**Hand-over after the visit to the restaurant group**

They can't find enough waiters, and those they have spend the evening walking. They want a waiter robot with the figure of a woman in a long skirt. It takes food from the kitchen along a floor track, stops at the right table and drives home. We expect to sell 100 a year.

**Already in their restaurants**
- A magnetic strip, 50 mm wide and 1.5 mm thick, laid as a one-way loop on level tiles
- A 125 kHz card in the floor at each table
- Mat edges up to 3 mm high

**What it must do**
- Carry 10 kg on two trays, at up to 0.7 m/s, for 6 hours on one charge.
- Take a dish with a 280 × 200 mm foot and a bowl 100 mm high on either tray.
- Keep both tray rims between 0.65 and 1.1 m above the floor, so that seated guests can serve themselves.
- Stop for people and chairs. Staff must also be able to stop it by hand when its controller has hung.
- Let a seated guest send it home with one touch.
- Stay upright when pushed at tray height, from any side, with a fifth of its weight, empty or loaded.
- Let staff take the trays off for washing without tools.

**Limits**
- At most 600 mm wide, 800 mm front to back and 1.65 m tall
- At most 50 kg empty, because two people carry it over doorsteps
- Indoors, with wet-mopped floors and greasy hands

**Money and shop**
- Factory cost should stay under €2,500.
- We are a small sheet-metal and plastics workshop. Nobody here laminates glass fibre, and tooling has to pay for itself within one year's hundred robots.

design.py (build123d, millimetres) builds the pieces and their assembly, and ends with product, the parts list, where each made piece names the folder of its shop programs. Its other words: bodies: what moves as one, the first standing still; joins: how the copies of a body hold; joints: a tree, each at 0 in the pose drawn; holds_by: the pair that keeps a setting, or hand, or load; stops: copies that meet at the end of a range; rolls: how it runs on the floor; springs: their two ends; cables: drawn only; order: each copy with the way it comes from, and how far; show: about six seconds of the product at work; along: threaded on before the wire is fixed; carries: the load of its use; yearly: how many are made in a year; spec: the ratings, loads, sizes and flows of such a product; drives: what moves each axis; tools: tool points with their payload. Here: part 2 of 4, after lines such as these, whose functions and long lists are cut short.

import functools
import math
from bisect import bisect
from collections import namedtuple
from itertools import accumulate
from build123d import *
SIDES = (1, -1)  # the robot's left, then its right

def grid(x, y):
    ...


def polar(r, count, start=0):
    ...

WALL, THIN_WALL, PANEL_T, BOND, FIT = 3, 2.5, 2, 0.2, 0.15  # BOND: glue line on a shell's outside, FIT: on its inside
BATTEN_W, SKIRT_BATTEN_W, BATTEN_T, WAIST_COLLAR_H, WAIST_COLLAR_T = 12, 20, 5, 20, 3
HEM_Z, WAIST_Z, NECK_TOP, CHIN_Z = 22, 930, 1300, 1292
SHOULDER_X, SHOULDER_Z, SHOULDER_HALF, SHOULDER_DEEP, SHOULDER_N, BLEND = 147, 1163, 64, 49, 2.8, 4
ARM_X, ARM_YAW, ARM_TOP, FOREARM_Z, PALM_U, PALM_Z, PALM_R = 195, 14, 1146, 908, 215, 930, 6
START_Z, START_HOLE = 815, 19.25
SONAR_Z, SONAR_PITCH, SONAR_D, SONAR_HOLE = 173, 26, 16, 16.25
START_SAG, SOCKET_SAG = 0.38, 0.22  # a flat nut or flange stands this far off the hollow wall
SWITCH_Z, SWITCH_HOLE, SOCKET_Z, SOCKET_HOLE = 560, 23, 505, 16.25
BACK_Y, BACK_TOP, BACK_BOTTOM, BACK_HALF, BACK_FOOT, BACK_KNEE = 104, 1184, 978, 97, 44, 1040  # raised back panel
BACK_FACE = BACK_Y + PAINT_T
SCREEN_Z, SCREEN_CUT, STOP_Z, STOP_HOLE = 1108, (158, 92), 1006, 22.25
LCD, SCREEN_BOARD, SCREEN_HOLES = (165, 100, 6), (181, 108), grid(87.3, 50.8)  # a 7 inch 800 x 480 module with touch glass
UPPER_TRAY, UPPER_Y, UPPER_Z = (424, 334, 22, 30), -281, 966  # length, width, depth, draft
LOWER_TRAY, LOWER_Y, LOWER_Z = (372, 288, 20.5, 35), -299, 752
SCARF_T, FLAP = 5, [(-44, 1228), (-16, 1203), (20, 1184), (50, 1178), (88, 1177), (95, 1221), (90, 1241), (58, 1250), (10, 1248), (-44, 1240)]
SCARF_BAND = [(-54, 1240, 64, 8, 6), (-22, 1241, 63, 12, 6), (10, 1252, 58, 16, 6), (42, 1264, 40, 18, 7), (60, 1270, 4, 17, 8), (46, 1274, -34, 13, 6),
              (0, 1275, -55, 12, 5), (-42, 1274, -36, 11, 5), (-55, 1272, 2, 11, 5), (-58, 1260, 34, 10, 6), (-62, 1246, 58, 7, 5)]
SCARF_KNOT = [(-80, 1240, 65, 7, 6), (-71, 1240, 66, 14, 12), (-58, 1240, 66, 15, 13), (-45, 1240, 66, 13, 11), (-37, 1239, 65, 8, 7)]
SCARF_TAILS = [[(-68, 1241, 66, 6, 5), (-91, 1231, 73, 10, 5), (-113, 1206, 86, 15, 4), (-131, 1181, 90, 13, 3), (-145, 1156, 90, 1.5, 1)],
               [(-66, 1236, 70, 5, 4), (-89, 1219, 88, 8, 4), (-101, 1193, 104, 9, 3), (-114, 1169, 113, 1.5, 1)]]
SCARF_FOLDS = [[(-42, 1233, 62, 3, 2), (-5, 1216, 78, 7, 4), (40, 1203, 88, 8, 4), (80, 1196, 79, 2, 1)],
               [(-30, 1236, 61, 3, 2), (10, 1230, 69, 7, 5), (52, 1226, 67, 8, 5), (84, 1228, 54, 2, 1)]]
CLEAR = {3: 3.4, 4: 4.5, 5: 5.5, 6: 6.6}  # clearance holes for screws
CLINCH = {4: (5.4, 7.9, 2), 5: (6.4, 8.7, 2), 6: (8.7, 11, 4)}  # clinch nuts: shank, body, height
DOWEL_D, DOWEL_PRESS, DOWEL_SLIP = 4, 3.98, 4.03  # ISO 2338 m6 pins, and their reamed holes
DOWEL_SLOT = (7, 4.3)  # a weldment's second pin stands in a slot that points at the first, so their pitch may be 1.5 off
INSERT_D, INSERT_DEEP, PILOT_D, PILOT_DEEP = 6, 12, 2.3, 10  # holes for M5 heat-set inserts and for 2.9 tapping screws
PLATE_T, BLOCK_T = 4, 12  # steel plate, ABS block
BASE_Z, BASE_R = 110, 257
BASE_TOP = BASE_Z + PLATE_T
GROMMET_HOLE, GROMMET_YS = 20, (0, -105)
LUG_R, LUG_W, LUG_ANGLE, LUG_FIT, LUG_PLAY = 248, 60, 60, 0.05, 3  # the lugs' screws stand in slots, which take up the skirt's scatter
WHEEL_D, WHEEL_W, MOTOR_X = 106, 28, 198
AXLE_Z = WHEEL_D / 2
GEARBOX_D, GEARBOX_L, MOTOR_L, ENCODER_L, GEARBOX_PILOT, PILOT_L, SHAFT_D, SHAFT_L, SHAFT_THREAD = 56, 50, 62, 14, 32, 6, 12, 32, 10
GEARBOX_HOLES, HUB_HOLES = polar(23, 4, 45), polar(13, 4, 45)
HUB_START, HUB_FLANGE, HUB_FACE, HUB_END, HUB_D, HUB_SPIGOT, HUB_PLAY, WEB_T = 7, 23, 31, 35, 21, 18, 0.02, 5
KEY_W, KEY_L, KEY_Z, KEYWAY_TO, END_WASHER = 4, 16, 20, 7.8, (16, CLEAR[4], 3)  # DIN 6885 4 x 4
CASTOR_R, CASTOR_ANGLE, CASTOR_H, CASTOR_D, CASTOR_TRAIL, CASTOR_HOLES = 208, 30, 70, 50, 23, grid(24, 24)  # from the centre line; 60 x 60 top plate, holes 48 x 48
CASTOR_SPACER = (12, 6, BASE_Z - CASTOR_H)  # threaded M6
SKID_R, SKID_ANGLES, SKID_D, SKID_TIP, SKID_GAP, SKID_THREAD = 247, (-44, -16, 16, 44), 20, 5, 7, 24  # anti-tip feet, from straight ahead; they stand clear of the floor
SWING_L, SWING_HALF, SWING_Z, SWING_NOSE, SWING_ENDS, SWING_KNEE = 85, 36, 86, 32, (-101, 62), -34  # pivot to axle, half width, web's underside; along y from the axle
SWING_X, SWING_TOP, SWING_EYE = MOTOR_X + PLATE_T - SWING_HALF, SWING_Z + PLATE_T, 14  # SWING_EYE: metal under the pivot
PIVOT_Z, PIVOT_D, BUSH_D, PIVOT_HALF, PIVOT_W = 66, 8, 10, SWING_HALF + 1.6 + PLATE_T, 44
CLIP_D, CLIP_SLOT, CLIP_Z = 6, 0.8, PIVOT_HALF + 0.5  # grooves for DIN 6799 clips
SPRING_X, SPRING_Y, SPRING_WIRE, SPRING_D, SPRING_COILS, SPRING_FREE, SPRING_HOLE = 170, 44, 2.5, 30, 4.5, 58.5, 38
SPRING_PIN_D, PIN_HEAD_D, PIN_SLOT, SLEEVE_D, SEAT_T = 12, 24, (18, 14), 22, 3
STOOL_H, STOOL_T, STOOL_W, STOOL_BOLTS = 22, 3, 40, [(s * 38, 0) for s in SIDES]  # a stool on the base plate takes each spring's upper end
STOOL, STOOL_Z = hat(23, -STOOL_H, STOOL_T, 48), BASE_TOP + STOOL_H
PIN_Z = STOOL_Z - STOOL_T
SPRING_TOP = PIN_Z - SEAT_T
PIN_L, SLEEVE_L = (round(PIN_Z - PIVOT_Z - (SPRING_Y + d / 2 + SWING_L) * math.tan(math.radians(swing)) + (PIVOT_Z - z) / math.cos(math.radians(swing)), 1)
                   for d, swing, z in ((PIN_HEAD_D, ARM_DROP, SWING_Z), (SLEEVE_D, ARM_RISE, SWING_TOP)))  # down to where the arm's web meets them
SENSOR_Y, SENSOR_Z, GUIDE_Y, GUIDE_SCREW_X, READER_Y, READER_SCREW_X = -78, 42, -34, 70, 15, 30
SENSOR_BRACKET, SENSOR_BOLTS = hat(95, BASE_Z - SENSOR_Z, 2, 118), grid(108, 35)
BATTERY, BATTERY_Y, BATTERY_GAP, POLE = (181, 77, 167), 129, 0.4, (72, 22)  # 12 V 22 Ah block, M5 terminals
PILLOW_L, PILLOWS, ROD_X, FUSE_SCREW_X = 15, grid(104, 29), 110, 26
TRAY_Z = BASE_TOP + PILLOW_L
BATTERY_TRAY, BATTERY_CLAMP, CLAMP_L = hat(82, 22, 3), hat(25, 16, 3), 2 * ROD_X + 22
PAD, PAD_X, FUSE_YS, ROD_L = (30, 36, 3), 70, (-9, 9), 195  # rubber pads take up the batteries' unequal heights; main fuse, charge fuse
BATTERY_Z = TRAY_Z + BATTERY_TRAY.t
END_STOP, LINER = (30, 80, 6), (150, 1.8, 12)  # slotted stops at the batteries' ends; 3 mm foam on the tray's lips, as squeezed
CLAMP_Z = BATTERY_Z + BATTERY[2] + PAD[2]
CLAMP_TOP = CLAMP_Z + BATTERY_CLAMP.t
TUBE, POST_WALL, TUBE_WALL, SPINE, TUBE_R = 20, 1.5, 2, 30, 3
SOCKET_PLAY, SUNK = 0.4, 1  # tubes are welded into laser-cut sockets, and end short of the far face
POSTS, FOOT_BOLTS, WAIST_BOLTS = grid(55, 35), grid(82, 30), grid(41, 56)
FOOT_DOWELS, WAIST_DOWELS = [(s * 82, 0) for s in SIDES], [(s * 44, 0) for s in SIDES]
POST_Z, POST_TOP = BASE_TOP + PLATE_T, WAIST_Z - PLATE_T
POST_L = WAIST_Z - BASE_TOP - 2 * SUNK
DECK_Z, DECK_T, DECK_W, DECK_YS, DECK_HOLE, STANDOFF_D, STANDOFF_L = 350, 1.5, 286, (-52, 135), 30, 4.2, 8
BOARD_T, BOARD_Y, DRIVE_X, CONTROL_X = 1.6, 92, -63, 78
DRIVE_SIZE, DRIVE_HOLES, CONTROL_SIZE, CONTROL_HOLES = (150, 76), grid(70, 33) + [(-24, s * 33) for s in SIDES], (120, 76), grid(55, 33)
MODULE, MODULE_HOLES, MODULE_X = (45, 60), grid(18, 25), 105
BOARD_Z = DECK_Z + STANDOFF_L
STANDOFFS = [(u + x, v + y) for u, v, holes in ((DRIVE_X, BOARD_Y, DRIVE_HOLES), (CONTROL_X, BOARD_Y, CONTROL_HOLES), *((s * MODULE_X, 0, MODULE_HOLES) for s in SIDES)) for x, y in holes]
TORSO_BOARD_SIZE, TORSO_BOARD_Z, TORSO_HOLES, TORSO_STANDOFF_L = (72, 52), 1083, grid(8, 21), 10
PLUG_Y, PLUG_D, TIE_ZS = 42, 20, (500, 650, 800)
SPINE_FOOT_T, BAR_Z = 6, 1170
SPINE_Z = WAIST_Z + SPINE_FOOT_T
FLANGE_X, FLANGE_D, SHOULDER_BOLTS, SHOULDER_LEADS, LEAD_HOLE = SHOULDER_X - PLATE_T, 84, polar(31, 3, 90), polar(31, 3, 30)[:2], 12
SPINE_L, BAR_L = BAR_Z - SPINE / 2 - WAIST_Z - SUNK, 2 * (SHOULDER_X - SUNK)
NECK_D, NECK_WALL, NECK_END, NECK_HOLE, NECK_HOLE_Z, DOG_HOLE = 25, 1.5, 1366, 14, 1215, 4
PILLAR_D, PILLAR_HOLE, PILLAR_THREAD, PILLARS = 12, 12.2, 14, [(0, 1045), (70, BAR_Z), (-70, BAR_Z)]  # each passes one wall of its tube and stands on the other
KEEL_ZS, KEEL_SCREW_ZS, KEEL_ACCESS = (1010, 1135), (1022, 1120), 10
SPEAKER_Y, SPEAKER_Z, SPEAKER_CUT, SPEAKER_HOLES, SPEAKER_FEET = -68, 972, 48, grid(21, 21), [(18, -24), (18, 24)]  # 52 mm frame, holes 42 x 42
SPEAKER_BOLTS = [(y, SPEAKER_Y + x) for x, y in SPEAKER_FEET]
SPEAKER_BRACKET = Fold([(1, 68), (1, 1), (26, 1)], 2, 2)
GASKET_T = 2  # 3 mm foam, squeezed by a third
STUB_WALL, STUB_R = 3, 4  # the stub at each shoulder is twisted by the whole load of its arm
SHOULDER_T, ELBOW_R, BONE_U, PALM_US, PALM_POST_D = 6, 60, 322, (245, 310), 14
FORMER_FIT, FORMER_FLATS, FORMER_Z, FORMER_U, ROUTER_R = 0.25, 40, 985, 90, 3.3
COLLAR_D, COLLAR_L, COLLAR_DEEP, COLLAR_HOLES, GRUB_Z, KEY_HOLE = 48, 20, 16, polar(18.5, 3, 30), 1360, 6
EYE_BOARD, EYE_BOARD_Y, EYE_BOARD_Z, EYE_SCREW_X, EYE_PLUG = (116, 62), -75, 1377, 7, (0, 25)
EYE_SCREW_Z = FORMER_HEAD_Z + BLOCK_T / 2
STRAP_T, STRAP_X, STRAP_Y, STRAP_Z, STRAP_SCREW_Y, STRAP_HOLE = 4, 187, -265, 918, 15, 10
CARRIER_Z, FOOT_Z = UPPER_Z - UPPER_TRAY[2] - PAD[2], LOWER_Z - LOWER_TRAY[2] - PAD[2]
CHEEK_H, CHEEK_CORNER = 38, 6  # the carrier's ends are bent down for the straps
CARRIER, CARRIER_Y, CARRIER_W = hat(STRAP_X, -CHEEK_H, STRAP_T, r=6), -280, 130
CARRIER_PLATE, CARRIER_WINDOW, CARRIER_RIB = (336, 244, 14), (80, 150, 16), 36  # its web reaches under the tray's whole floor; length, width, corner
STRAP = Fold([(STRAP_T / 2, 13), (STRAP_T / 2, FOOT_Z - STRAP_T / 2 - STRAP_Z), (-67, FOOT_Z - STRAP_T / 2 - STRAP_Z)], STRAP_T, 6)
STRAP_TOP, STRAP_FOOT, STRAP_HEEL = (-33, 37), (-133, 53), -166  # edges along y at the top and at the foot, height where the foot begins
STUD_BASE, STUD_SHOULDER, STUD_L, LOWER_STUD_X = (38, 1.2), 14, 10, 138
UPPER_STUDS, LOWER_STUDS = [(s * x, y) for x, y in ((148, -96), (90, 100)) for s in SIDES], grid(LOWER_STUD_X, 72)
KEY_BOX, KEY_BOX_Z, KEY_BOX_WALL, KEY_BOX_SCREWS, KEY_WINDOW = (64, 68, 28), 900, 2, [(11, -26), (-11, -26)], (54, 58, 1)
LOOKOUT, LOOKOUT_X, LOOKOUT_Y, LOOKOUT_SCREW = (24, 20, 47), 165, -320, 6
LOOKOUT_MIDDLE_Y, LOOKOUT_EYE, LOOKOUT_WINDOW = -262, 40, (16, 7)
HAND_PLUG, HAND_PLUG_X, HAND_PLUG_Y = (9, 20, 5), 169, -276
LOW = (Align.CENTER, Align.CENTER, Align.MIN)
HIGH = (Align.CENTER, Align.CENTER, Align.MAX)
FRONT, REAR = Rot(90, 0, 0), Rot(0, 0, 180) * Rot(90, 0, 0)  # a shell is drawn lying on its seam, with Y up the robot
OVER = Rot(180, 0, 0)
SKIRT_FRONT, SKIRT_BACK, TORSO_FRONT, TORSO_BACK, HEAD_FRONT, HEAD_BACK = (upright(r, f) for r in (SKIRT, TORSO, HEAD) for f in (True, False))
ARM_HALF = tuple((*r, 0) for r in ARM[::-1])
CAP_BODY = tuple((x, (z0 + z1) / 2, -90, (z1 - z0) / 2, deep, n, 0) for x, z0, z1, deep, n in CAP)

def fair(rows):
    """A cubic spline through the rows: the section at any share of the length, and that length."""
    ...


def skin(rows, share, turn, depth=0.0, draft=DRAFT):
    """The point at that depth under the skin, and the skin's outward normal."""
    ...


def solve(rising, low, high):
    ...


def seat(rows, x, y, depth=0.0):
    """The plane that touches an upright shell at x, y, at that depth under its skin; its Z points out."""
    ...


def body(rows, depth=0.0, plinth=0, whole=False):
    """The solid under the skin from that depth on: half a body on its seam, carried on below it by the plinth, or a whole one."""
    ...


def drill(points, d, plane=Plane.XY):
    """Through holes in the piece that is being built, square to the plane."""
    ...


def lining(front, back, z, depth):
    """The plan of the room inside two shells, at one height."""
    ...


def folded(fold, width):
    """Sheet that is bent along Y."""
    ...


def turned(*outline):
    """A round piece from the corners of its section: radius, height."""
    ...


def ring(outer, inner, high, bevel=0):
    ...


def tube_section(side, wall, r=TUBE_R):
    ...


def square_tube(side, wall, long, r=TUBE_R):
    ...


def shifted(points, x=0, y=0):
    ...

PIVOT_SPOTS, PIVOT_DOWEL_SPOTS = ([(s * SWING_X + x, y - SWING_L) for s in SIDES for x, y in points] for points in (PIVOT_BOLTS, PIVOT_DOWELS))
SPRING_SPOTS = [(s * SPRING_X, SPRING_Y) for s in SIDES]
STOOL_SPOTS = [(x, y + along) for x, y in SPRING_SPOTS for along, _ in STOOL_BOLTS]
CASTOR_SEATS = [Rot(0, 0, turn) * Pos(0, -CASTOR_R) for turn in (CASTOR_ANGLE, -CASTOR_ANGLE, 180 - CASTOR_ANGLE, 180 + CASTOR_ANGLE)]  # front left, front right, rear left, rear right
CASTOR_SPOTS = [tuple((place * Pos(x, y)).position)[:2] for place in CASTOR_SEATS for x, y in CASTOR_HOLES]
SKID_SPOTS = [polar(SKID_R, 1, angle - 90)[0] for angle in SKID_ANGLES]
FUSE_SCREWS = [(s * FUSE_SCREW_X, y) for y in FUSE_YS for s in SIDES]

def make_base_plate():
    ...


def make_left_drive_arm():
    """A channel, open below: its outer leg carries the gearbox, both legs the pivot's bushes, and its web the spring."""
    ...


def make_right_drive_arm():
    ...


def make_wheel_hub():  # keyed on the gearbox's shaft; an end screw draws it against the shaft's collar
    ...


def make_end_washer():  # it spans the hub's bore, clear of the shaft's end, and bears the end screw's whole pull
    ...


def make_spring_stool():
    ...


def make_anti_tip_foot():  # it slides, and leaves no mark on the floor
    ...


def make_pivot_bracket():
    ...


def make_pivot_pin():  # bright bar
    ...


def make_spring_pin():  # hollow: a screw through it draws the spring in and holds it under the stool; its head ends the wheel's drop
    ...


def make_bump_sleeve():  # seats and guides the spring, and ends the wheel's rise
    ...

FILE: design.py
def make_drive_spring():
    return ring(SPRING_D, SPRING_D - 2 * SPRING_WIRE, SPRING_TOP - SWING_TOP)


def make_sensor_bracket():  # aluminium, so that the floor strip's field reaches the sensor undisturbed
    with BuildPart() as bracket:
        add(folded(SENSOR_BRACKET, 94))
        drill(SENSOR_BOLTS + [(s * x, y) for s in SIDES for x, y in ((GUIDE_SCREW_X, GUIDE_Y), (READER_SCREW_X, READER_Y))], CLEAR[4])
        drill([(0, GUIDE_Y), (0, READER_Y)], 14)
    return bracket.part


def make_battery_tray():
    """Its lips stand along Y; it is turned a quarter turn in the robot."""
    with BuildPart() as tray:
        add(folded(BATTERY_TRAY, 170))
        with BuildSketch():
            RectangleRounded(84, CLAMP_L, 8)
        extrude(amount=BATTERY_TRAY.t)
        with BuildSketch():
            with GridLocations(BATTERY[1] + BATTERY_GAP, 0, 2, 1):
                SlotOverall(130, 44, rotation=90)
        extrude(amount=BATTERY_TRAY.t, mode=Mode.SUBTRACT)
        drill([(y, x) for x, y in PILLOWS], CLEAR[4])
        drill([(0, s * ROD_X) for s in SIDES], CLINCH[5][0])
    return tray.part


def make_battery_stop():  # its slots let it be set against the batteries
    with BuildPart() as stop:
        with BuildSketch():
            with Locations((BATTERY[0] / 2, 0)):
                RectangleRounded(*END_STOP[:2], 3, align=(Align.MIN, Align.CENTER))
            with Locations(*[p for p in PILLOWS if p[0] > 0]):
                SlotCenterToCenter(4, CLEAR[4], mode=Mode.SUBTRACT)
            with Locations((ROD_X - 1, 0)):
                SlotCenterToCenter(3, 9, mode=Mode.SUBTRACT)
        extrude(amount=END_STOP[2])
    return stop.part


def make_battery_clamp():
    """A channel, turned a quarter turn like the tray."""
    with BuildPart() as clamp:
        add(folded(BATTERY_CLAMP, CLAMP_L))
        chamfer(clamp.edges().filter_by(Axis.X).group_by(Axis.Z)[-1], 4)
        drill([(0, s * ROD_X) for s in SIDES], CLEAR[6])
        drill([(y, x) for x, y in FUSE_SCREWS], 3)  # M3
    return clamp.part


# ---------------------------------------------------------------- frame, spine and arm bones: MIG-welded in jigs
def sockets(points, side):
    """Cuts the seats of square tubes in the sketch that is being drawn."""
    add([Pos(x, y) * RectangleRounded(side + SOCKET_PLAY, side + SOCKET_PLAY, TUBE_R, mode=Mode.PRIVATE) for x, y in points], mode=Mode.SUBTRACT)


def make_frame_foot():
    with BuildPart() as foot:
        with BuildSketch():
            RectangleRounded(186, 108, 8)
            RectangleRounded(72, 60, 12, mode=Mode.SUBTRACT)
            sockets(POSTS, TUBE)
            with Locations(FOOT_DOWELS[1]):
                SlotOverall(*DOWEL_SLOT, mode=Mode.SUBTRACT)
        extrude(amount=PLATE_T)
        drill(FOOT_BOLTS, CLEAR[6])
        drill(FOOT_DOWELS[:1], DOWEL_SLIP)  # reamed after welding
    return foot.part


def make_post():
    return square_tube(TUBE, POST_WALL, POST_L)


def make_deck():  # the welding jig sets its height
    with BuildPart() as deck:
        with BuildSketch():
            with Locations((0, sum(DECK_YS) / 2)):
                RectangleRounded(DECK_W, DECK_YS[1] - DECK_YS[0], 8)
            sockets(POSTS, TUBE)
            for x, size in ((DRIVE_X, DRIVE_SIZE), (CONTROL_X, CONTROL_SIZE)):
                with Locations((x, BOARD_Y)):
                    RectangleRounded(size[0] - 30, 44, 8, mode=Mode.SUBTRACT)  # air for the boards, and a way to the battery tray's screws
        extrude(amount=DECK_T)
        drill([(0, 0)], DECK_HOLE)
        drill(STANDOFFS, STANDOFF_D)
    return deck.part


def make_waist_plate():  # it centres the top of the skirt, by the waist collar
    with BuildPart() as plate:
        with BuildSketch():
            add(lining(SKIRT_FRONT, SKIRT_BACK, WAIST_Z, WALL + WAIST_COLLAR_T + 1))
            Rectangle(188, 200, mode=Mode.INTERSECT)  # the skirt's battens pass these flats
            with Locations((0, -85)):
                RectangleRounded(30, 60, 8, mode=Mode.SUBTRACT)  # the start button passes here
            with Locations((0, -10)):
                RectangleRounded(70, 60, 14, mode=Mode.SUBTRACT)
            sockets(POSTS, TUBE)
        extrude(amount=PLATE_T)
        drill(WAIST_BOLTS, CLINCH[6][0])
        drill(WAIST_DOWELS, DOWEL_PRESS)  # reamed after welding
        drill([(0, PLUG_Y)], PLUG_D + 0.5)
        drill(SPEAKER_BOLTS, 6)  # room for the screws' tips
    return plate.part


def make_spine_foot():
    with BuildPart() as foot:
        with BuildSketch():
            RectangleRounded(108, 132, 10)
            sockets([(0, 0)], SPINE)
            with Locations(WAIST_DOWELS[1]):
                SlotOverall(*DOWEL_SLOT, mode=Mode.SUBTRACT)
        extrude(amount=SPINE_FOOT_T)
        drill(WAIST_BOLTS, CLEAR[6])
        drill([(0, PLUG_Y)], PLUG_D + 10)
        drill(WAIST_DOWELS[:1], DOWEL_SLIP)  # reamed after welding
        drill(SPEAKER_BOLTS, 4)  # M4
    return foot.part


def from_behind(points, d):
    """Holes through the wall on +Y of the tube that is being built, at x, z."""
    add([Solid.make_cylinder(d / 2, SPINE, Plane((x, 0, z), z_dir=(0, 1, 0))) for x, z in points], mode=Mode.SUBTRACT)


KEEL_HOLES, SPINE_PILLARS = (shifted(points, y=-WAIST_Z - SUNK) for points in ([(0, z) for z in KEEL_SCREW_ZS], PILLARS[:1]))
BAR_PILLARS = [(0, BAR_L / 2 + x) for x, _ in PILLARS[1:]]


def make_spine_tube():
    with BuildPart() as tube:
        add(square_tube(SPINE, TUBE_WALL, SPINE_L))
        drill(KEEL_HOLES, CLEAR[5], Plane.XZ)
        from_behind(KEEL_HOLES, KEEL_ACCESS)  # screw and key pass the back wall
        from_behind(SPINE_PILLARS, PILLAR_HOLE)
    return tube.part


def make_shoulder_bar():
    with BuildPart() as bar:
        add(square_tube(SPINE, TUBE_WALL, BAR_L))
        from_behind(BAR_PILLARS, PILLAR_HOLE)
    return bar.part


def make_shoulder_flange():
    with BuildPart() as flange:
        with BuildSketch():
            Circle(FLANGE_D / 2)
            sockets([(0, 0)], SPINE)
        extrude(amount=PLATE_T)
        drill(SHOULDER_BOLTS, CLEAR[6])
        drill(SHOULDER_LEADS, LEAD_HOLE)
    return flange.part


def make_neck_tube():
    with BuildPart() as tube:
        add(ring(NECK_D, NECK_D - 2 * NECK_WALL, NECK_END - BAR_Z - SPINE / 2))
        from_behind([(0, NECK_HOLE_Z - BAR_Z - SPINE / 2)], NECK_HOLE)  # the eyes' lead goes in here
        from_behind([(0, GRUB_Z - BAR_Z - SPINE / 2)], DOG_HOLE)
    return tube.part


def tapped_post(d, long, deep):
    with BuildPart() as post:
        Cylinder(d / 2, long, align=LOW)
        chamfer(post.edges().sort_by(Axis.Z)[-1], 0.5)
        with Locations((0, 0, long)):
            Cylinder(2.5, deep, align=HIGH, mode=Mode.SUBTRACT)  # M5
            Cylinder(2.1, deep + 3, align=HIGH, mode=Mode.SUBTRACT)
    return post.part


def make_back_pillar():
    return tapped_post(PILLAR_D, BACK_Y - WALL + SPINE / 2 - TUBE_WALL, PILLAR_THREAD)


def make_palm_post():
    long = CARRIER_Z - STRAP_T - FOREARM_Z - TUBE / 2
    return tapped_post(PALM_POST_D, long, long)


def make_shoulder_plate():  # its rim carries the shoulder cap
    share = solve(lambda s: fair(CAP_BODY)[0](s)[0] - SHOULDER_X - SHOULDER_T, 0, 1)
    rim = [skin(CAP_BODY, share, 2 * math.pi * k / 24, THIN_WALL + BOND, 0)[0] for k in range(24)]
    with BuildPart() as plate:
        with BuildSketch():
            with BuildLine():
                Spline(*[(p.Z, p.Y - BAR_Z) for p in rim], periodic=True)
            make_face()
            split(bisect_by=Plane.XZ.offset(BAR_Z - ARM_TOP - 1), keep=Keep.BOTTOM)
            RectangleRounded(TUBE + SOCKET_PLAY, 2 * TUBE, TUBE_R, align=(Align.CENTER, Align.MAX), mode=Mode.SUBTRACT)  # the stub is pushed home in this seat
        extrude(amount=SHOULDER_T)
        drill(SHOULDER_BOLTS, 6)  # M6
        drill(SHOULDER_LEADS, LEAD_HOLE)
    return plate.part


STUB_L = ARM_X - SHOULDER_X - SUNK - TUBE / 2 / math.cos(math.radians(ARM_YAW))


def make_arm_stub():  # mitred, so that the forearm turns inward
    with BuildPart() as stub:
        add(square_tube(TUBE, STUB_WALL, STUB_L + 10, STUB_R))
        split(bisect_by=Plane((0, 0, STUB_L), z_dir=(-math.sin(math.radians(ARM_YAW)), 0, math.cos(math.radians(ARM_YAW)))), keep=Keep.BOTTOM)
    return stub.part


def make_arm_tube():
    with BuildPart() as tube:
        with BuildLine() as path:
            FilletPolyline((0, 0, BAR_Z - FOREARM_Z), (0, 0, 0), (0, -BONE_U, 0), radius=ELBOW_R)
        sweep(Pos(0, 0, BAR_Z - FOREARM_Z) * tube_section(TUBE, TUBE_WALL), path.wire())
    return tube.part


def make_arm_former():  # straddles the tube and carries both halves; the arm's lead lies in its slot
    with BuildPart() as former:
        with BuildSketch():
            add(lining(ARM_HALF, ARM_HALF, FORMER_Z, THIN_WALL + FORMER_FIT), rotation=90)
            Rectangle(60, FORMER_FLATS, mode=Mode.INTERSECT)  # the battens pass these flats
            with Locations((-TUBE / 2 - 0.15, 0)):
                RectangleRounded(60, TUBE + 0.3, ROUTER_R, align=(Align.MIN, Align.CENTER), mode=Mode.SUBTRACT)
        extrude(amount=BLOCK_T / 2, both=True)
    return former.part


def make_speaker_bracket():
    face = Plane.YZ.shift_origin((0, 0, SPEAKER_Z - SPINE_Z))
    with BuildPart() as bracket:
        add(folded(SPEAKER_BRACKET, 64))
        drill([(0, 0)], SPEAKER_CUT, face)
        drill(SPEAKER_HOLES, CLEAR[3], face)
        drill(SPEAKER_FEET, CLEAR[4])
    return bracket.part


# ---------------------------------------------------------------- circuit boards
def board(size, holes):
    with BuildPart() as bare:
        with BuildSketch():
            RectangleRounded(*size, 3)
        extrude(amount=BOARD_T)
        drill(holes, 3.2)
    return bare.part


def make_drive_board():
    return board(DRIVE_SIZE, DRIVE_HOLES)


def make_controller_board():
    return board(CONTROL_SIZE, CONTROL_HOLES)


def make_torso_board():  # every lead above the waist is plugged in here
    return board(TORSO_BOARD_SIZE, TORSO_HOLES)


def make_eye_board():
    return board(EYE_BOARD, [(s * EYE_SCREW_X, EYE_SCREW_Z - EYE_BOARD_Z) for s in SIDES])


# ---------------------------------------------------------------- tray carrier and its fittings
PALMS = [(s * (ARM_X - u * math.sin(math.radians(ARM_YAW))), -u * math.cos(math.radians(ARM_YAW))) for s in SIDES for u in PALM_US]
STRAP_SCREWS = [(s * STRAP_SCREW_Y, 0) for s in SIDES]
LOOKOUT_SPOTS = [(s * LOOKOUT_X, LOOKOUT_Y) for s in SIDES] + [(0, LOOKOUT_MIDDLE_Y)]
LOOKOUT_SCREWS = [(x + s * LOOKOUT_SCREW, y) for x, y in LOOKOUT_SPOTS for s in SIDES]
UPPER_STUD_SPOTS, LOWER_STUD_SPOTS = shifted(UPPER_STUDS, y=UPPER_Y), shifted(LOWER_STUDS, y=LOWER_Y)


def make_tray_carrier():
    cheek = Plane.YZ.shift_origin((0, STRAP_Y - CARRIER_Y, STRAP_Z - CARRIER_Z))
    with BuildPart() as carrier:
        add(folded(CARRIER, CARRIER_W))
        chamfer(carrier.edges().filter_by(Axis.X).group_by(Axis.Z)[0], CHEEK_CORNER)
        with BuildSketch():
            with Locations((0, UPPER_Y - CARRIER_Y)):
                RectangleRounded(*CARRIER_PLATE)
        extrude(amount=-STRAP_T)
        with BuildSketch():
            with GridLocations(CARRIER_WINDOW[0] + CARRIER_RIB, 0, 2, 1):
                RectangleRounded(*CARRIER_WINDOW)
        extrude(amount=-STRAP_T, mode=Mode.SUBTRACT)
        drill(shifted(UPPER_STUD_SPOTS, y=-CARRIER_Y), CLEAR[6])
        drill(shifted(PALMS, y=-CARRIER_Y), CLEAR[5])
        drill(shifted(LOOKOUT_SCREWS, y=-CARRIER_Y), CLEAR[3])
        drill(STRAP_SCREWS, CLINCH[5][0], cheek)
        drill([(0, 0)], STRAP_HOLE, cheek)
    return carrier.part


def make_left_strap():
    (a, b), (c, d), top, bottom = STRAP_TOP, STRAP_FOOT, STRAP.corners[0][1], STRAP.corners[1][1] - STRAP_T
    with BuildPart() as strap:
        add(Pos(0, (c + d) / 2) * folded(STRAP, d - c))
        with BuildSketch(Plane.YZ) as outline:
            Polygon((a, top), (a, STRAP_HEEL), (c, STRAP_HEEL), (c, bottom), (d, bottom), (d, STRAP_HEEL), (b, STRAP_HEEL + 30), (b, top), align=None)
            fillet(outline.vertices().sort_by_distance((a, STRAP_HEEL))[0], 60)
            fillet(outline.vertices().sort_by_distance((c, STRAP_HEEL))[0], 8)
            fillet(outline.vertices().group_by(Axis.Y)[-1], 4)
        extrude(amount=100, both=True, mode=Mode.INTERSECT)
        drill(STRAP_SCREWS, CLEAR[5], Plane.YZ)
        drill([(0, 0)], STRAP_HOLE, Plane.YZ)
        drill(shifted(KEY_BOX_SCREWS, y=KEY_BOX_Z - STRAP_Z), CLEAR[3], Plane.YZ)
        drill(shifted(LOWER_STUD_SPOTS[::2], -STRAP_X, -STRAP_Y), CLEAR[6])
    return strap.part


def make_right_strap():
    with BuildPart() as strap:
        add(mirror(make_left_strap(), about=Plane.YZ, mode=Mode.PRIVATE))
    return strap.part


def make_key_box():  # a touch on its outer face sends the robot home
    wide, high, deep = KEY_BOX
    with BuildPart() as box:
        Box(wide, high, deep, align=LOW)
        fillet(box.edges().filter_by(lambda e: e.center().Z > 1), 3)
        with BuildSketch():
            RectangleRounded(wide - 2 * KEY_BOX_WALL, high - 2 * KEY_BOX_WALL, 1)
        extrude(amount=deep - KEY_BOX_WALL - KEY_WINDOW[2], mode=Mode.SUBTRACT)
        with BuildSketch(Plane.XY.offset(deep)):
            RectangleRounded(KEY_WINDOW[0] + 0.4, KEY_WINDOW[1] + 0.4, 2.2)
        extrude(amount=-KEY_WINDOW[2], mode=Mode.SUBTRACT)
        with Locations(*KEY_BOX_SCREWS):
            Cylinder(3.5, deep - KEY_BOX_WALL, align=LOW)
            Cylinder(PILOT_D / 2, PILOT_DEEP, align=LOW, mode=Mode.SUBTRACT)
    return box.part


def make_key_window():
    with BuildPart() as window:
        with BuildSketch():
            RectangleRounded(*KEY_WINDOW[:2], 2)
        extrude(amount=KEY_WINDOW[2])
    return window.part


def make_sensor_hood():
    wide, high, deep = 26, 22, LOOKOUT[1]
    with BuildPart() as hood:
        with BuildSketch(Plane.XZ) as side:
            Polygon((0, 0), (-wide, 0), (0, -high), align=None)
            fillet(side.vertices(), 0.8)
        extrude(amount=deep / 2, both=True)
    return hood.part


# ---------------------------------------------------------------- standard parts
HEADS = {"ISO4762": {4: (7, 4), 5: (8.5, 5), 6: (10, 6)}, "ISO7380": {4: (7.6, 2.2), 5: (9.5, 2.75)}, "ISO7045": {3: (5.6, 2.4)}, "TAPPING": {2.9: (5.5, 2.4)}}
SOCKETS = {4: 3, 5: 4, 6: 5}


def screw(kind, d, long):
    across, high = HEADS[kind][d]
    with BuildPart() as piece:
        Cylinder(across / 2, high, align=LOW)
        fillet(piece.edges().sort_by(Axis.Z)[-1], 0.5 if kind == "ISO4762" else 0.8 * high)
        Cylinder(d / 2, long, align=HIGH)
        chamfer(piece.edges().filter_by(GeomType.CIRCLE).sort_by(Axis.Z)[0], 0.1 * d)
        with BuildSketch(Plane.XY.offset(high)):
            if d in SOCKETS:
                RegularPolygon((SOCKETS[d] - (kind == "ISO7380") * 0.2 * d) / 2, 6, major_radius=False)
            else:
                Rectangle(0.9 * d, 0.2 * d)
                Rectangle(0.2 * d, 0.9 * d)
        extrude(amount=-0.55 * high, mode=Mode.SUBTRACT)
    return piece.part


def nut(d, flats, high, collar=0):
    with BuildPart() as piece:
        with BuildSketch():
            RegularPolygon(flats / 2, 6, major_radius=False)
        extrude(amount=high)
        if collar:
            Cylinder(0.47 * flats, high + collar, align=LOW)
        drill([(0, 0)], d)
    return piece.part

def spring_washer(outer, inner, high):  # pressed flat
    with BuildPart() as washer:
        add(ring(outer, inner, high))
        with Locations((outer / 2, 0)):
            Box(outer, 0.4, 3 * high, mode=Mode.SUBTRACT)
    return washer.part


def insert(d):
    return turned((d / 2, 0), (d / 2 + 0.5, 0), (d / 2 + 0.5, -8), (d / 2, -8))


def clinch_nut(d):
    shank, across, high = CLINCH[d]
    return turned((d / 2, -0.9), (shank / 2, -0.9), (shank / 2, 0), (across / 2, 0), (across / 2, high), (d / 2, high))


def grommet(hole, bore, sheet, flange):
    with BuildPart() as piece:
        add(turned((bore / 2, 2), (flange / 2, 2), (flange / 2, 0), (hole / 2, 0), (hole / 2, -sheet), (flange / 2, -sheet), (flange / 2, -sheet - 2), (bore / 2, -sheet - 2)))
        fillet(piece.edges().group_by(Axis.Z)[0] + piece.edges().group_by(Axis.Z)[-1], 0.8)
    return piece.part


def push_grommet(hole, bore, sheet):
    """Its coned lip is pushed through a thick wall."""
    r = hole / 2
    return turned((bore / 2, 2), (r + 2, 2), (r + 2, 0), (r, 0), (r, -sheet), (r + 0.6, -sheet), (r - 0.6, -sheet - 3), (bore / 2, -sheet - 3))


def make_neck_grommet():  # as it lies on the round tube
    r, side = NECK_D / 2, Plane.XZ.reverse()
    with BuildPart() as piece:
        for across, inner, outer in ((NECK_HOLE + 3, r, r + 1.5), (NECK_HOLE, r - NECK_WALL, r), (NECK_HOLE + 1.2, r - NECK_WALL - 1.5, r - NECK_WALL)):
            add(Pos(0, 0, -r) * ring(2 * outer, 2 * inner, 2 * r) & Solid.make_cylinder(across / 2, NECK_D, side))
        drill([(0, 0)], NECK_HOLE - 4, side)
    return piece.part


def make_cable_bush():  # its four fingers snap into the base plate
    r, end = GROMMET_HOLE / 2 - 0.05, -PLATE_T - 3
    with BuildPart() as bush:
        add(turned((r - 1, 1.5), (r + 2, 1.5), (r + 2, 0), (r, 0), (r, -PLATE_T - 0.1), (r + 0.35, -PLATE_T - 0.1), (r - 0.3, end), (r - 1, end)))
        with PolarLocations(r, 4):
            Box(6, 3, -end, align=HIGH, mode=Mode.SUBTRACT)
    return bush.part


def block(x, y, z, r=2):
    """A potted or cased unit that stands on z = 0."""
    with BuildPart() as case:
        Box(x, y, z, align=LOW)
        fillet(case.edges().filter_by(Axis.Z), r)
    return case.part


def tapped(points, d, z0, z1):
    return [Solid.make_cylinder(d / 2, z1 - z0, Plane((x, y, z0))) for x, y in points]


def make_wing_nut():
    with BuildPart() as piece:
        Cone(5, 4, 6.5, align=LOW)
        with BuildSketch(Plane.XZ):
            for s in SIDES:
                Polygon((s * 3, 1), (s * 6, 2), (s * 12.5, 11.5), (s * 8.5, 13), (s * 3, 6.5), align=None)
        extrude(amount=1, both=True)
        drill([(0, 0)], 5)
    return piece.part


def make_knurled_nut():
    return turned((2.5, 0), (5, 0), (5, 1), (9.6, 1), (10, 1.4), (10, 4.6), (9.6, 5), (2.5, 5))


def make_tray_stud():  # its base is bonded under the tray, with the carrier as the jig; its shoulder stands on z = 0
    (across, thick), r, top = STUD_BASE, STUD_SHOULDER / 2, PAD[2] - BOND
    return turned((0, -STUD_L), (2, -STUD_L), (2.5, 0.5 - STUD_L), (2.5, 0), (r, 0), (r, top - thick), (across / 2, top - thick), (across / 2, top), (0, top))


def make_set_screw():  # its dog point stands in a hole of the neck tube, and keeps the head from turning or lifting
    with BuildPart() as piece:
        add(turned((0, -2.5), (1.75, -2.5), (1.75, 0), (2.5, 0), (2.5, 9.5), (0, 9.5)))
        with BuildSketch(Plane.XY.offset(9.5)):
            RegularPolygon(1.25, 6, major_radius=False)
        extrude(amount=-3, mode=Mode.SUBTRACT)
    return piece.part


def make_dowel():
    r = DOWEL_D / 2
    return turned((0, 0), (r - 0.4, 0), (r, 0.4), (r, 7.6), (r - 0.4, 8), (0, 8))


def make_weld_boss():
    with BuildPart() as boss:
        add(turned((0, 0), (3.25, 0), (3.25, 1), (2.5, 1), (2.5, TORSO_STANDOFF_L), (0, TORSO_STANDOFF_L)))
        add(tapped([(0, 0)], 3, TORSO_STANDOFF_L - 6, TORSO_STANDOFF_L), mode=Mode.SUBTRACT)
    return boss.part


def make_e_clip():
    with BuildPart() as clip:
        add(ring(12, CLIP_D, 0.7))
        with Locations((6, 0)):
            Box(12, 5.3, 2, mode=Mode.SUBTRACT)
    return clip.part


KEY_SEAT = Plane((SHAFT_D / 2 - 2.5, 0, KEY_Z), (0, 0, 1), (1, 0, 0)).location


def make_key():
    with BuildPart() as key:
        with BuildSketch():
            SlotOverall(KEY_L, KEY_W)
        extrude(amount=KEY_W)
    return key.part


def make_pivot_bush():
    return turned((4.03, 1), (7.5, 1), (7.5, 0), (BUSH_D / 2, 0), (BUSH_D / 2, -3.7), (4.55, -4.5), (4.03, -4.5))


def make_cable_tie():
    with BuildPart() as tie:
        with BuildSketch():
            with BuildSketch(mode=Mode.PRIVATE) as bundle:
                with BuildLine():
                    FilletPolyline(*[(x, y) for x, y in ((10, 10), (-18, 10), (-18, -10), (10, -10))], close=True, radius=TUBE_R)
                make_face()
            offset(bundle.sketch, 1)
            with Locations((13, 0)):
                Rectangle(5, 6)
            add(bundle.sketch, mode=Mode.SUBTRACT)
        extrude(amount=3.6)
    return tie.part


# ---------------------------------------------------------------- bought units
ENCODER_Z, ENCODER_R, JOURNAL_D = -GEARBOX_L - MOTOR_L - ENCODER_L / 2, 26, 15


def make_gearmotor():
    r, tail, pilot, journal = GEARBOX_D / 2, -GEARBOX_L - MOTOR_L, GEARBOX_PILOT / 2 - 0.02, JOURNAL_D / 2 + 0.03
    with BuildPart() as motor:
        add(turned((0, tail - ENCODER_L), (r - 5, tail - ENCODER_L), (r - 4, tail - ENCODER_L + 1), (r - 4, tail), (r - 2, tail), (r - 2, -GEARBOX_L), (r, -GEARBOX_L), (r, 0),
                   (pilot, 0), (pilot, PILOT_L - 0.4), (pilot - 0.4, PILOT_L), (journal, PILOT_L), (journal, -24), (0, -24)))
        with Locations((-ENCODER_R + 3, 0, ENCODER_Z)):
            Box(6, 14, 8)  # the leads of motor and encoder leave here
        add(tapped(GEARBOX_HOLES, 5, -10, 0), mode=Mode.SUBTRACT)
    return motor.part


def make_output_shaft():  # it runs in the gearbox's two ball bearings, which carry the wheel
    r, journal = SHAFT_D / 2, JOURNAL_D / 2
    with BuildPart() as shaft:
        add(turned((0, -23.9), (journal, -23.9), (journal, HUB_START), (r, HUB_START), (r, SHAFT_L - 0.5), (r - 0.5, SHAFT_L), (0, SHAFT_L)))
        add([KEY_SEAT * make_key(), *tapped([(0, 0)], 4, SHAFT_L - SHAFT_THREAD, SHAFT_L)], mode=Mode.SUBTRACT)
    return shaft.part


RIM_R, TREAD_Z = WHEEL_D / 2 - 10, HUB_FACE + WEB_T - WHEEL_W


def make_wheel_rim():
    out = HUB_FACE + WEB_T
    with BuildPart() as rim:
        add(turned((HUB_SPIGOT / 2, out), (HUB_SPIGOT / 2, HUB_FACE), (RIM_R - 6, HUB_FACE), (RIM_R - 4, TREAD_Z), (RIM_R, TREAD_Z), (RIM_R, out)))
        drill(HUB_HOLES, CLEAR[4])
        drill(polar(28, 6), 12)
    return rim.part


def make_tyre():
    with BuildPart() as tyre:
        add(Pos(0, 0, TREAD_Z) * ring(WHEEL_D, 2 * RIM_R, WHEEL_W))
        fillet(tyre.edges().filter_by(GeomType.CIRCLE).group_by(SortBy.RADIUS)[-1], 4)
    return tyre.part


CASTOR_AXLE = Location((-CASTOR_TRAIL, 0, CASTOR_D / 2 - CASTOR_H), (90, 0, 0))


def make_castor_plate():
    with BuildPart() as plate:
        add(Pos(0, 0, -2) * block(60, 60, 2, 5))
        add(turned((0, -2), (14.4, -2), (18.4, -5.6), (4, -5.6), (4, -12.2), (5.8, -12.2), (3.6, -14), (0, -14)))  # upper race and king pin
        drill(CASTOR_HOLES, 6.2)
    return plate.part


def make_castor_fork():
    with BuildPart() as fork:
        with BuildSketch(Plane.YZ):
            with Locations((0, -10 - CASTOR_H)):
                RectangleRounded(29, 2 * CASTOR_H, 5)
                RectangleRounded(25, 2 * CASTOR_H - 4, 3, mode=Mode.SUBTRACT)
        extrude(amount=CASTOR_D, both=True)
        with BuildSketch(Plane.XZ):
            with Locations((-CASTOR_TRAIL, CASTOR_D / 2 - CASTOR_H)):
                Circle(7.8)
            with Locations((0, -14)):
                Rectangle(40, 8)
            make_hull()
        extrude(amount=CASTOR_D, both=True, mode=Mode.INTERSECT)
        with Locations((0, 0, -10)):
            Cone(20, 18.4, 4.3, align=LOW)  # lower race
            Cylinder(4.1, 24, mode=Mode.SUBTRACT)
        with Locations(CASTOR_AXLE):
            Cylinder(3, 38)
        for s in SIDES:
            with BuildSketch(Plane(CASTOR_AXLE).offset(s * 16.5)):
                RegularPolygon(4.8, 6, major_radius=False)
            extrude(amount=2, both=True)
    return fork.part


def make_castor_wheel():
    with BuildPart() as wheel:
        with Locations(CASTOR_AXLE):
            Cylinder(CASTOR_D / 2, 20)
            fillet(wheel.edges().filter_by(GeomType.CIRCLE), 3.2)
            with Locations((0, 0, 10), (0, 0, -10)):
                Cylinder(16.5, 12, mode=Mode.SUBTRACT)
            Cylinder(7.4, 24.6)
            Cylinder(3.1, 30, mode=Mode.SUBTRACT)
    return wheel.part


def floor_sensor(x, y, z, screw_x):
    with BuildPart() as sensor:
        add(Pos(0, 0, -z) * block(x, y, z))
        Cylinder(4, 8, align=LOW)  # lead's sleeve
        add(tapped([(s * screw_x, 0) for s in SIDES], 4, -9, 0), mode=Mode.SUBTRACT)
    return sensor.part


def make_battery():
    with BuildPart() as battery:
        Box(*BATTERY, align=LOW)
        fillet(battery.edges(), 3)
        with Locations(*[(s * POLE[0], POLE[1], BATTERY[2]) for s in SIDES]):
            Cylinder(6, 2, align=LOW)
            Cylinder(4, 6, align=LOW)  # terminal screws over the leads' ring lugs
    return battery.part


def make_terminal_boot():  # the leads leave through its spout
    with BuildPart() as boot:
        Cylinder(8, 9, align=LOW)
        with Locations((-9, 0)):
            Box(18, 12, 9, align=LOW)
        Cylinder(5.9, 7, align=LOW, mode=Mode.SUBTRACT)
        with Locations((-10, 0, 1.8)):
            Box(20, 8.6, 5.2, align=LOW, mode=Mode.SUBTRACT)
    return boot.part


def make_fuse_holder():
    with BuildPart() as holder:
        add(block(2 * FUSE_SCREW_X + 10, 14, 4, 5))
        add(block(40, 14, 22))
        drill([(s * FUSE_SCREW_X, 0) for s in SIDES], CLEAR[3])
    return holder.part


def module(*parts):
    """A ready-made board with its tallest parts: x, y, length, width, height."""
    with BuildPart() as unit:
        add(board(MODULE, MODULE_HOLES))
        add([Pos(x, y, BOARD_T) * block(*size, 0.5) for x, y, *size in parts])
    return unit.part


def make_sonar():
    with BuildPart() as sonar:
        add(Pos(0, 0, -13.6) * block(20, 45, BOARD_T, 1))
        with Locations(*[(0, s * SONAR_PITCH / 2, -0.2) for s in SIDES]):
            Cylinder(SONAR_D / 2, 11.8, align=HIGH)
            Cylinder(SONAR_D / 2 - 1.5, 1, align=HIGH, mode=Mode.SUBTRACT)
        with Locations((0, 0, -13.6)):
            Box(12, 6, 7, align=HIGH)  # keyed socket
    return sonar.part


def make_lookout():
    with BuildPart() as sensor:
        add(Pos(0, 0, -LOOKOUT[2]) * block(*LOOKOUT))
        with BuildSketch(Plane.XZ.offset(LOOKOUT[1] / 2)):
            with Locations((0, -LOOKOUT_EYE)):
                SlotOverall(*LOOKOUT_WINDOW)  # sender and receiver lie behind one window
        extrude(amount=-0.5, mode=Mode.SUBTRACT)
        with Locations((0, LOOKOUT[1] / 2, -24)):
            Box(8, 6, 4.5)  # keyed socket
        add(tapped([(s * LOOKOUT_SCREW, 0) for s in SIDES], 3, -7, 0), mode=Mode.SUBTRACT)
    return sensor.part


def make_touch_key():
    with BuildPart() as key:
        add(block(30, 30, BOARD_T))
        add(Pos(0, 0, BOARD_T) * block(8, 4.5, 4, 0.5))  # keyed socket
    return key.part


def make_start_body():
    with BuildPart() as switch:
        add(turned((0, -30), (8.5, -30), (8.5, -16), (9.5, -16), (9.5, 0), (11, 0), (11, 1.2), (10.2, 2), (7.35, 2), (7.35, -3), (0, -3)))
        with Locations(*[(x, y, -30) for x, y in polar(4.75, 4)]):
            Box(0.5, 2.8, 7, align=HIGH)
    return switch.part


def make_stop_body():
    with BuildPart() as switch:
        add(turned((0, -13), (11, -13), (11, 0), (14.75, 0), (14.75, 10), (13.75, 11), (9.15, 11), (9.15, 5.2), (0, 5.2)))
    return switch.part


def make_stop_head():
    with BuildPart() as head:
        add(turned((0, 10.2), (9, 10.2), (9, 20), (20, 20), (20, 39), (0, 39)))
        fillet(head.edges().sort_by(Axis.Z)[-1], 9.5)
    return head.part


STOP_TERMINALS = grid(14, 5)


def make_stop_contacts():
    with BuildPart() as contacts:
        add(Pos(0, 0, -19) * block(29.5, 29.5, 6))
        with Locations(*[(0, s * 5, -19) for s in SIDES]):
            Box(38, 9.7, 28, align=HIGH)
        add(tapped(STOP_TERMINALS, 6.5, -47, -45), mode=Mode.SUBTRACT)  # screw terminals
    return contacts.part


def make_switch_body():
    r = SWITCH_HOLE / 2 - 0.15
    with BuildPart() as switch:
        add(turned((0, -17), (r, -17), (r, 0), (13, 0), (13, 1.2), (12, 2.2), (9.7, 2.2), (9.7, -8), (0, -8)))
        with BuildSketch(Plane.YZ):
            for s in SIDES:  # snap wings
                Polygon((s * (r - 0.5), -WALL - FIT), (s * (r + 0.7), -WALL - FIT), (s * (r - 0.5), -12), align=None)
        extrude(amount=2, both=True)
        with Locations(*[(0, s * 3.5, -17) for s in SIDES]):
            Box(6.3, 0.8, 8, align=HIGH)
    return switch.part


def make_switch_rocker():
    with BuildPart() as rocker:
        Sphere(9.55)
        with Locations((0, 0, -4)):
            Box(30, 30, 8, align=LOW, mode=Mode.INTERSECT)
    return rocker.part


def panel_socket(d, front):
    """A round metal socket that goes through a panel from behind; its flange's face lies on z = 0."""
    r = d / 2
    with BuildPart() as socket:
        add(turned((0, -7.5), (r, -7.5), (r, -2.5), (r + 1.5, -2.5), (r + 1.5, 0), (r, 0), (r, front - 0.4), (r - 0.4, front), (r - 1.4, front), (r - 1.4, 1), (0, 1)))
        with Locations(*[(x, y, -12) for x, y in polar(d / 4, 3, 30)]):
            Cylinder(1, 5, align=LOW)
    return socket.part


def make_charge_socket():  # its contacts are live from the batteries, so they are sleeves sunk in the insulator
    with BuildPart() as socket:
        add(panel_socket(16, 11.5))
        Cylinder(5.6, 10.5, align=LOW)
        with Locations(*[(x, y, 2) for x, y in polar(3.5, 3, 30)]):
            Cylinder(1.1, 10, align=LOW, mode=Mode.SUBTRACT)
    return socket.part


def make_waist_plug():
    r = PLUG_D / 2
    return turned((0, 1), (r - 1.5, 1), (r - 1.5, 13), (r, 13), (r, 8), (r + 2, 8), (r + 2, 20), (r, 20), (r, 34), (r - 2, 44), (0, 44))


def make_speaker():
    with BuildPart() as speaker:
        add(block(52, 52, 0.8, 5))
        add(turned((0, -32), (20, -32), (20, -18), (21.5, -18), (23.4, 0), (24.5, 0), (24.5, 2), (23, 2), (22, 1), (20, 2.6), (18, 1), (0, 1)))  # magnet, basket, surround
        add(turned((0, -11), (5, -12), (8.6, -14), (18, 1), (0, 1)), mode=Mode.SUBTRACT)  # cone and dust cap
        with Locations(*[(21, s * 3, -19) for s in SIDES]):
            Box(4.4, 2.4, 0.5)
        drill(SPEAKER_HOLES, CLEAR[3])
    return speaker.part


def make_screen_gasket():
    with BuildPart() as gasket:
        with BuildSketch():
            Rectangle(*LCD[:2])
            RectangleRounded(*SCREEN_CUT, 4, mode=Mode.SUBTRACT)
        extrude(amount=GASKET_T)
    return gasket.part


SCREEN_BACK, SCREEN_PLUG = -LCD[2] - BOARD_T, (-70, -20)


def make_screen():  # its glass lies on z = 0
    with BuildPart() as screen:
        Box(*LCD, align=HIGH)
        add(Pos(0, 0, SCREEN_BACK) * board(SCREEN_BOARD, SCREEN_HOLES))
        with Locations((*SCREEN_PLUG, SCREEN_BACK)):
            Box(6, 12.5, 7, align=HIGH)  # keyed socket
        with Locations((0, 0, SCREEN_BACK)):
            Box(70, 50, 3, align=HIGH)  # controller and backlight driver
    return screen.part


# ---------------------------------------------------------------- scarf
def gathered(stations, across):
    """A rope of cloth, lofted through its stations; its sections are widest near the way across."""
    sections = []
    for k, (x, y, z, wide, thick) in enumerate(stations):
        way = (Vector(*stations[min(k + 1, len(stations) - 1)][:3]) - Vector(*stations[max(k - 1, 0)][:3])).normalized()
        sections.append(Wire([Edge.make_ellipse(wide, thick, Plane((x, y, z), Vector(across) - way * way.dot(Vector(across)), way))]))
    return Solid.make_loft(sections)


def make_scarf():
    with BuildPart() as scarf:
        with BuildSketch(mode=Mode.PRIVATE) as corner:
            with BuildLine():
                Spline(*FLAP[:5])
                Polyline(*FLAP[4:], FLAP[0])
            make_face()
        extrude(corner.sketch, amount=200, dir=(0, 0, 1))
        add(body(TORSO_FRONT, -SCARF_T, 10), mode=Mode.INTERSECT)
        for rope in SCARF_FOLDS + [SCARF_BAND, SCARF_KNOT]:
            add(gathered(rope, (0, 1, 0)))
        for rope in SCARF_TAILS:
            add(gathered(rope, (-1, 1, 0)))
        for turn, rows in ((0, TORSO_FRONT), (180, TORSO_BACK)):
            add(Rot(0, turn, 0) * body(rows, -0.1, 20 if rows is TORSO_FRONT else 3), mode=Mode.SUBTRACT)
    return scarf.part


# ---------------------------------------------------------------- places
def spots(points, z, turn=Rot(0, 0, 0)):
    return [Pos(x, y, z) * turn for x, y in points]


def facing(origin, z_dir, x_dir):
    return Plane(origin, x_dir, z_dir).location


def copies(places, piece):
    return [place * piece for place in places]


def within(frames, places):
    return [frame * place for frame in frames for place in places]


HANDS = [Rot(0, 0, 0), Rot(0, 0, 180)]
DRIVES = [hand * Pos(MOTOR_X, 0, AXLE_Z) * Rot(0, 90, 0) for hand in HANDS]
CASTOR_PLATES = [Pos(0, 0, CASTOR_H) * place for place in CASTOR_SEATS]
CASTORS = [Pos(plate.position) * Rot(0, 0, -90) for plate in CASTOR_PLATES]  # all forks trail
PIVOTS = [Pos(s * SWING_X, -SWING_L, PIVOT_Z) for s in SIDES]
LUGS = [Rot(0, 0, a) * Pos(LUG_R, 0, BASE_TOP) for a in (0, 180, LUG_ANGLE, 180 + LUG_ANGLE, -LUG_ANGLE, 180 - LUG_ANGLE)]
BATTERIES = [Pos(0, BATTERY_Y, BATTERY_Z) * hand * Pos(0, (BATTERY[1] + BATTERY_GAP) / 2) for hand in HANDS[::-1]]  # front, rear
DRIVE_BOARD, CONTROL_BOARD = Pos(DRIVE_X, BOARD_Y, BOARD_Z), Pos(CONTROL_X, BOARD_Y, BOARD_Z)
TORSO_BOARD = REAR * Pos(0, TORSO_BOARD_Z, SPINE / 2 + TORSO_STANDOFF_L)
SONAR, START = FRONT * seat(SKIRT_FRONT, 0, SONAR_Z).location, FRONT * seat(SKIRT_FRONT, 0, START_Z).location
SWITCH, SOCKET = REAR * seat(SKIRT_BACK, 0, SWITCH_Z).location, REAR * seat(SKIRT_BACK, 0, SOCKET_Z, WALL + SOCKET_SAG).location
SCREEN, STOP = REAR * Pos(0, SCREEN_Z, BACK_Y - WALL - GASKET_T), REAR * Pos(0, STOP_Z, BACK_FACE)
SPEAKER, EYES = FRONT * Pos(0, SPEAKER_Z, -SPEAKER_Y), FRONT * Pos(0, EYE_BOARD_Z, -EYE_BOARD_Y)
KEEL = facing((BLOCK_T / 2, 0, 0), (-1, 0, 0), (0, -1, 0))
SHOULDERS = [facing((s * SHOULDER_X, 0, BAR_Z), (s, 0, 0), (0, s, 0)) for s in SIDES]
ARMS = [Pos(s * ARM_X, 0, 0) * Rot(0, 0, -s * ARM_YAW) for s in SIDES]
CHEEKS = [facing((s * STRAP_X, STRAP_Y, STRAP_Z), (s, 0, 0), (0, s, 0)) for s in SIDES]
KEY_BOXES = [cheek * Pos(0, KEY_BOX_Z - STRAP_Z, STRAP_T) for cheek in CHEEKS]
HAND_PLUGS = [Pos(s * HAND_PLUG_X, HAND_PLUG_Y, CARRIER_Z - STRAP_T - HAND_PLUG[2]) for s in SIDES]
LOOKOUTS = spots(LOOKOUT_SPOTS, CARRIER_Z - STRAP_T)
STUDS = spots(UPPER_STUD_SPOTS, CARRIER_Z) + spots(LOWER_STUD_SPOTS, FOOT_Z)

if __name__ == "__main__":
    m6x16, m6x12, m6_nut, m4x8, m3x6 = screw("ISO4762", 6, 16), screw("ISO4762", 6, 12), clinch_nut(6), screw("ISO7380", 4, 8), screw("ISO7045", 3, 6)
    m5x12, m4x12 = screw("ISO7380", 5, 12), screw("ISO4762", 4, 12)
    assembly = Compound(children=[
        Pos(0, 0, BASE_Z) * make_base_plate(),  # Base plate-1
        *copies(spots([(0, y) for y in GROMMET_YS], BASE_TOP), make_cable_bush()),  # Cable bush
        *copies(spots(PIVOT_DOWEL_SPOTS, BASE_Z - PLATE_T) + spots(FOOT_DOWELS, BASE_Z) + spots(WAIST_DOWELS, POST_TOP), make_dowel()),  # Dowel
        # wheel drives
        Pos(MOTOR_X, 0, AXLE_Z) * make_left_drive_arm(),  # Left drive arm-1
        Pos(-MOTOR_X, 0, AXLE_Z) * make_right_drive_arm(),  # Right drive arm-1
        *copies(DRIVES, make_gearmotor()),  # Gearmotor
        *copies(DRIVES, make_output_shaft()),  # Output shaft
        *copies(within(DRIVES, [KEY_SEAT]), make_key()),  # Key
        *copies(DRIVES, make_wheel_hub()),  # Wheel hub
        *copies(within(DRIVES, spots(GEARBOX_HOLES, PLATE_T)), screw("ISO4762", 5, 12)),  # Gearbox screw
        *copies(within(DRIVES, [Pos(0, 0, HUB_END)]), make_end_washer()),  # End washer
        *copies(within(DRIVES, [Pos(0, 0, HUB_END + END_WASHER[2])]), m4x12),  # End screw
        *copies(DRIVES, make_wheel_rim()),  # Wheel rim
        *copies(DRIVES, make_tyre()),  # Tyre
        *copies(within(DRIVES, spots(HUB_HOLES, HUB_FACE + WEB_T)), spring_washer(7, 4.1, 1.2)),  # Wheel washer
        *copies(within(DRIVES, spots(HUB_HOLES, HUB_FACE + WEB_T + 1.2)), m4x12),  # Wheel screw
        # springing
        *copies(within(PIVOTS, [Pos(0, 0, BASE_Z - PIVOT_Z)]), make_pivot_bracket()),  # Pivot bracket
        *copies(spots(PIVOT_SPOTS, BASE_Z - PLATE_T, OVER), m6x16),  # Bracket bolt
        *copies(spots(PIVOT_SPOTS, BASE_TOP), m6_nut),  # Bracket nut
        *copies(within(PIVOTS, [hand * Pos(SWING_HALF, 0, 0) * Rot(0, 90, 0) for hand in HANDS]), make_pivot_bush()),  # Pivot bush
        *copies(within(PIVOTS, [Rot(0, 90, 0)]), make_pivot_pin()),  # Pivot pin
        *copies(within(PIVOTS, [hand * Pos(CLIP_Z + 0.05, 0, 0) * Rot(0, 90, 180) for hand in HANDS]), make_e_clip()),  # E-clip
        *copies(spots(SPRING_SPOTS, STOOL_Z, Rot(0, 0, 90)), make_spring_stool()),  # Spring stool
        *copies(spots(STOOL_SPOTS, BASE_TOP + STOOL_T), m6x12),  # Stool bolt
        *copies(spots(STOOL_SPOTS, BASE_Z, OVER), m6_nut),  # Stool nut
        *copies(spots(SPRING_SPOTS, PIN_Z), make_spring_pin()),  # Spring pin
        *copies(spots(SPRING_SPOTS, PIN_Z), make_bump_sleeve()),  # Bump sleeve
        *copies(spots(SPRING_SPOTS, SWING_TOP), make_drive_spring()),  # Drive spring
        *copies(spots(SPRING_SPOTS, PIN_Z - PIN_L - SEAT_T, OVER), screw("ISO4762", 6, 70)),  # Spring pin screw
        *copies(spots(SPRING_SPOTS, STOOL_Z), m6_nut),  # Spring pin nut
        # castors and anti-tip feet
        *copies(CASTOR_PLATES, make_castor_plate()),  # Castor plate
        *copies(CASTORS, make_castor_fork()),  # Castor fork
        *copies(CASTORS, make_castor_wheel()),  # Castor wheel
        *copies(spots(CASTOR_SPOTS, CASTOR_H), ring(*CASTOR_SPACER, 0.2)),  # Castor spacer
        *copies(spots(CASTOR_SPOTS, CASTOR_H - 2, OVER), m6x12),  # Castor bolt
        *copies(spots(CASTOR_SPOTS, BASE_TOP), m6x16),  # Spacer bolt
        *copies(spots(SKID_SPOTS, SKID_GAP), make_anti_tip_foot()),  # Anti-tip foot
        *copies(spots(SKID_SPOTS, BASE_TOP), screw("ISO4762", 6, 25)),  # Anti-tip screw
        # floor sensors
        Pos(0, SENSOR_Y, SENSOR_Z) * make_sensor_bracket(),  # Sensor bracket-1
        Pos(0, SENSOR_Y + GUIDE_Y, SENSOR_Z) * floor_sensor(160, 26, 20, GUIDE_SCREW_X),  # Guide sensor-1
        Pos(0, SENSOR_Y + READER_Y, SENSOR_Z) * floor_sensor(80, 50, 16, READER_SCREW_X),  # Card reader-1
        *copies(spots([(s * x, SENSOR_Y + y) for x, y in ((GUIDE_SCREW_X, GUIDE_Y), (READER_SCREW_X, READER_Y)) for s in SIDES], SENSOR_Z + SENSOR_BRACKET.t), m4x8),  # Sensor screw
        *copies(spots(shifted(SENSOR_BOLTS, y=SENSOR_Y), BASE_Z - SENSOR_BRACKET.t, OVER), m4x8),  # Sensor bracket screw
        # batteries
        *copies(spots(shifted(PILLOWS, y=BATTERY_Y), BASE_TOP), ring(10, 4.3, PILLOW_L)),  # Tray spacer
        Pos(0, BATTERY_Y, TRAY_Z) * Rot(0, 0, 90) * make_battery_tray(),  # Battery tray-1
        *copies([Pos(0, BATTERY_Y, BATTERY_Z) * hand for hand in HANDS], make_battery_stop()),  # Battery stop
        *copies([Pos(0, BATTERY_Y, BATTERY_Z + 5) * hand * Pos(0, BATTERY[1] + (BATTERY_GAP + LINER[1]) / 2) for hand in HANDS], block(*LINER, 0.3)),  # Battery liner
        *copies(spots(shifted(PILLOWS, y=BATTERY_Y), BATTERY_Z + END_STOP[2]), screw("ISO4762", 4, 30)),  # Battery tray screw
        *copies(spots([(s * ROD_X, BATTERY_Y) for s in SIDES], TRAY_Z, OVER), clinch_nut(5)),  # Rod nut
        *copies(spots([(s * ROD_X, BATTERY_Y) for s in SIDES], TRAY_Z - 6 + ROD_L), Cylinder(2.5, ROD_L, align=HIGH)),  # Tie rod
        *copies(BATTERIES, make_battery()),  # Battery
        *copies(within(BATTERIES, [Pos(s * POLE[0], POLE[1], BATTERY[2]) * hand for s, hand in zip(SIDES, HANDS)]), make_terminal_boot()),  # Terminal boot
        *copies(spots([(s * PAD_X, BATTERY_Y) for s in SIDES], CLAMP_Z - PAD[2]), block(*PAD)),  # Battery pad
        Pos(0, BATTERY_Y, CLAMP_Z) * Rot(0, 0, 90) * make_battery_clamp(),  # Battery clamp-1
        *copies(spots([(s * ROD_X, BATTERY_Y) for s in SIDES], CLAMP_TOP), spring_washer(9.2, 5.1, 1.2)),  # Rod washer
        *copies(spots([(s * ROD_X, BATTERY_Y) for s in SIDES], CLAMP_TOP + 1.2), make_wing_nut()),  # Wing nut
        Pos(0, BATTERY_Y + FUSE_YS[0], CLAMP_TOP) * make_fuse_holder(),  # Fuse holder-1
        Pos(0, BATTERY_Y + FUSE_YS[1], CLAMP_TOP) * make_fuse_holder(),  # Charge fuse holder-1
        *copies(spots(shifted(FUSE_SCREWS, y=BATTERY_Y), CLAMP_TOP + 4), screw("ISO7045", 3, 8)),  # Fuse screw
        # frame and boards
        Pos(0, 0, BASE_TOP) * make_frame_foot(),  # Frame foot-1
        *copies(spots(POSTS, BASE_TOP + SUNK), make_post()),  # Post
        Pos(0, 0, DECK_Z) * make_deck(),  # Deck-1
        Pos(0, 0, POST_TOP) * make_waist_plate(),  # Waist plate-1
        *copies(spots(FOOT_BOLTS, POST_Z), m6x16),  # Foot bolt
        *copies(spots(FOOT_BOLTS, BASE_Z, OVER), m6_nut),  # Foot nut
        *copies(spots(WAIST_BOLTS, POST_TOP, OVER), m6_nut),  # Waist nut
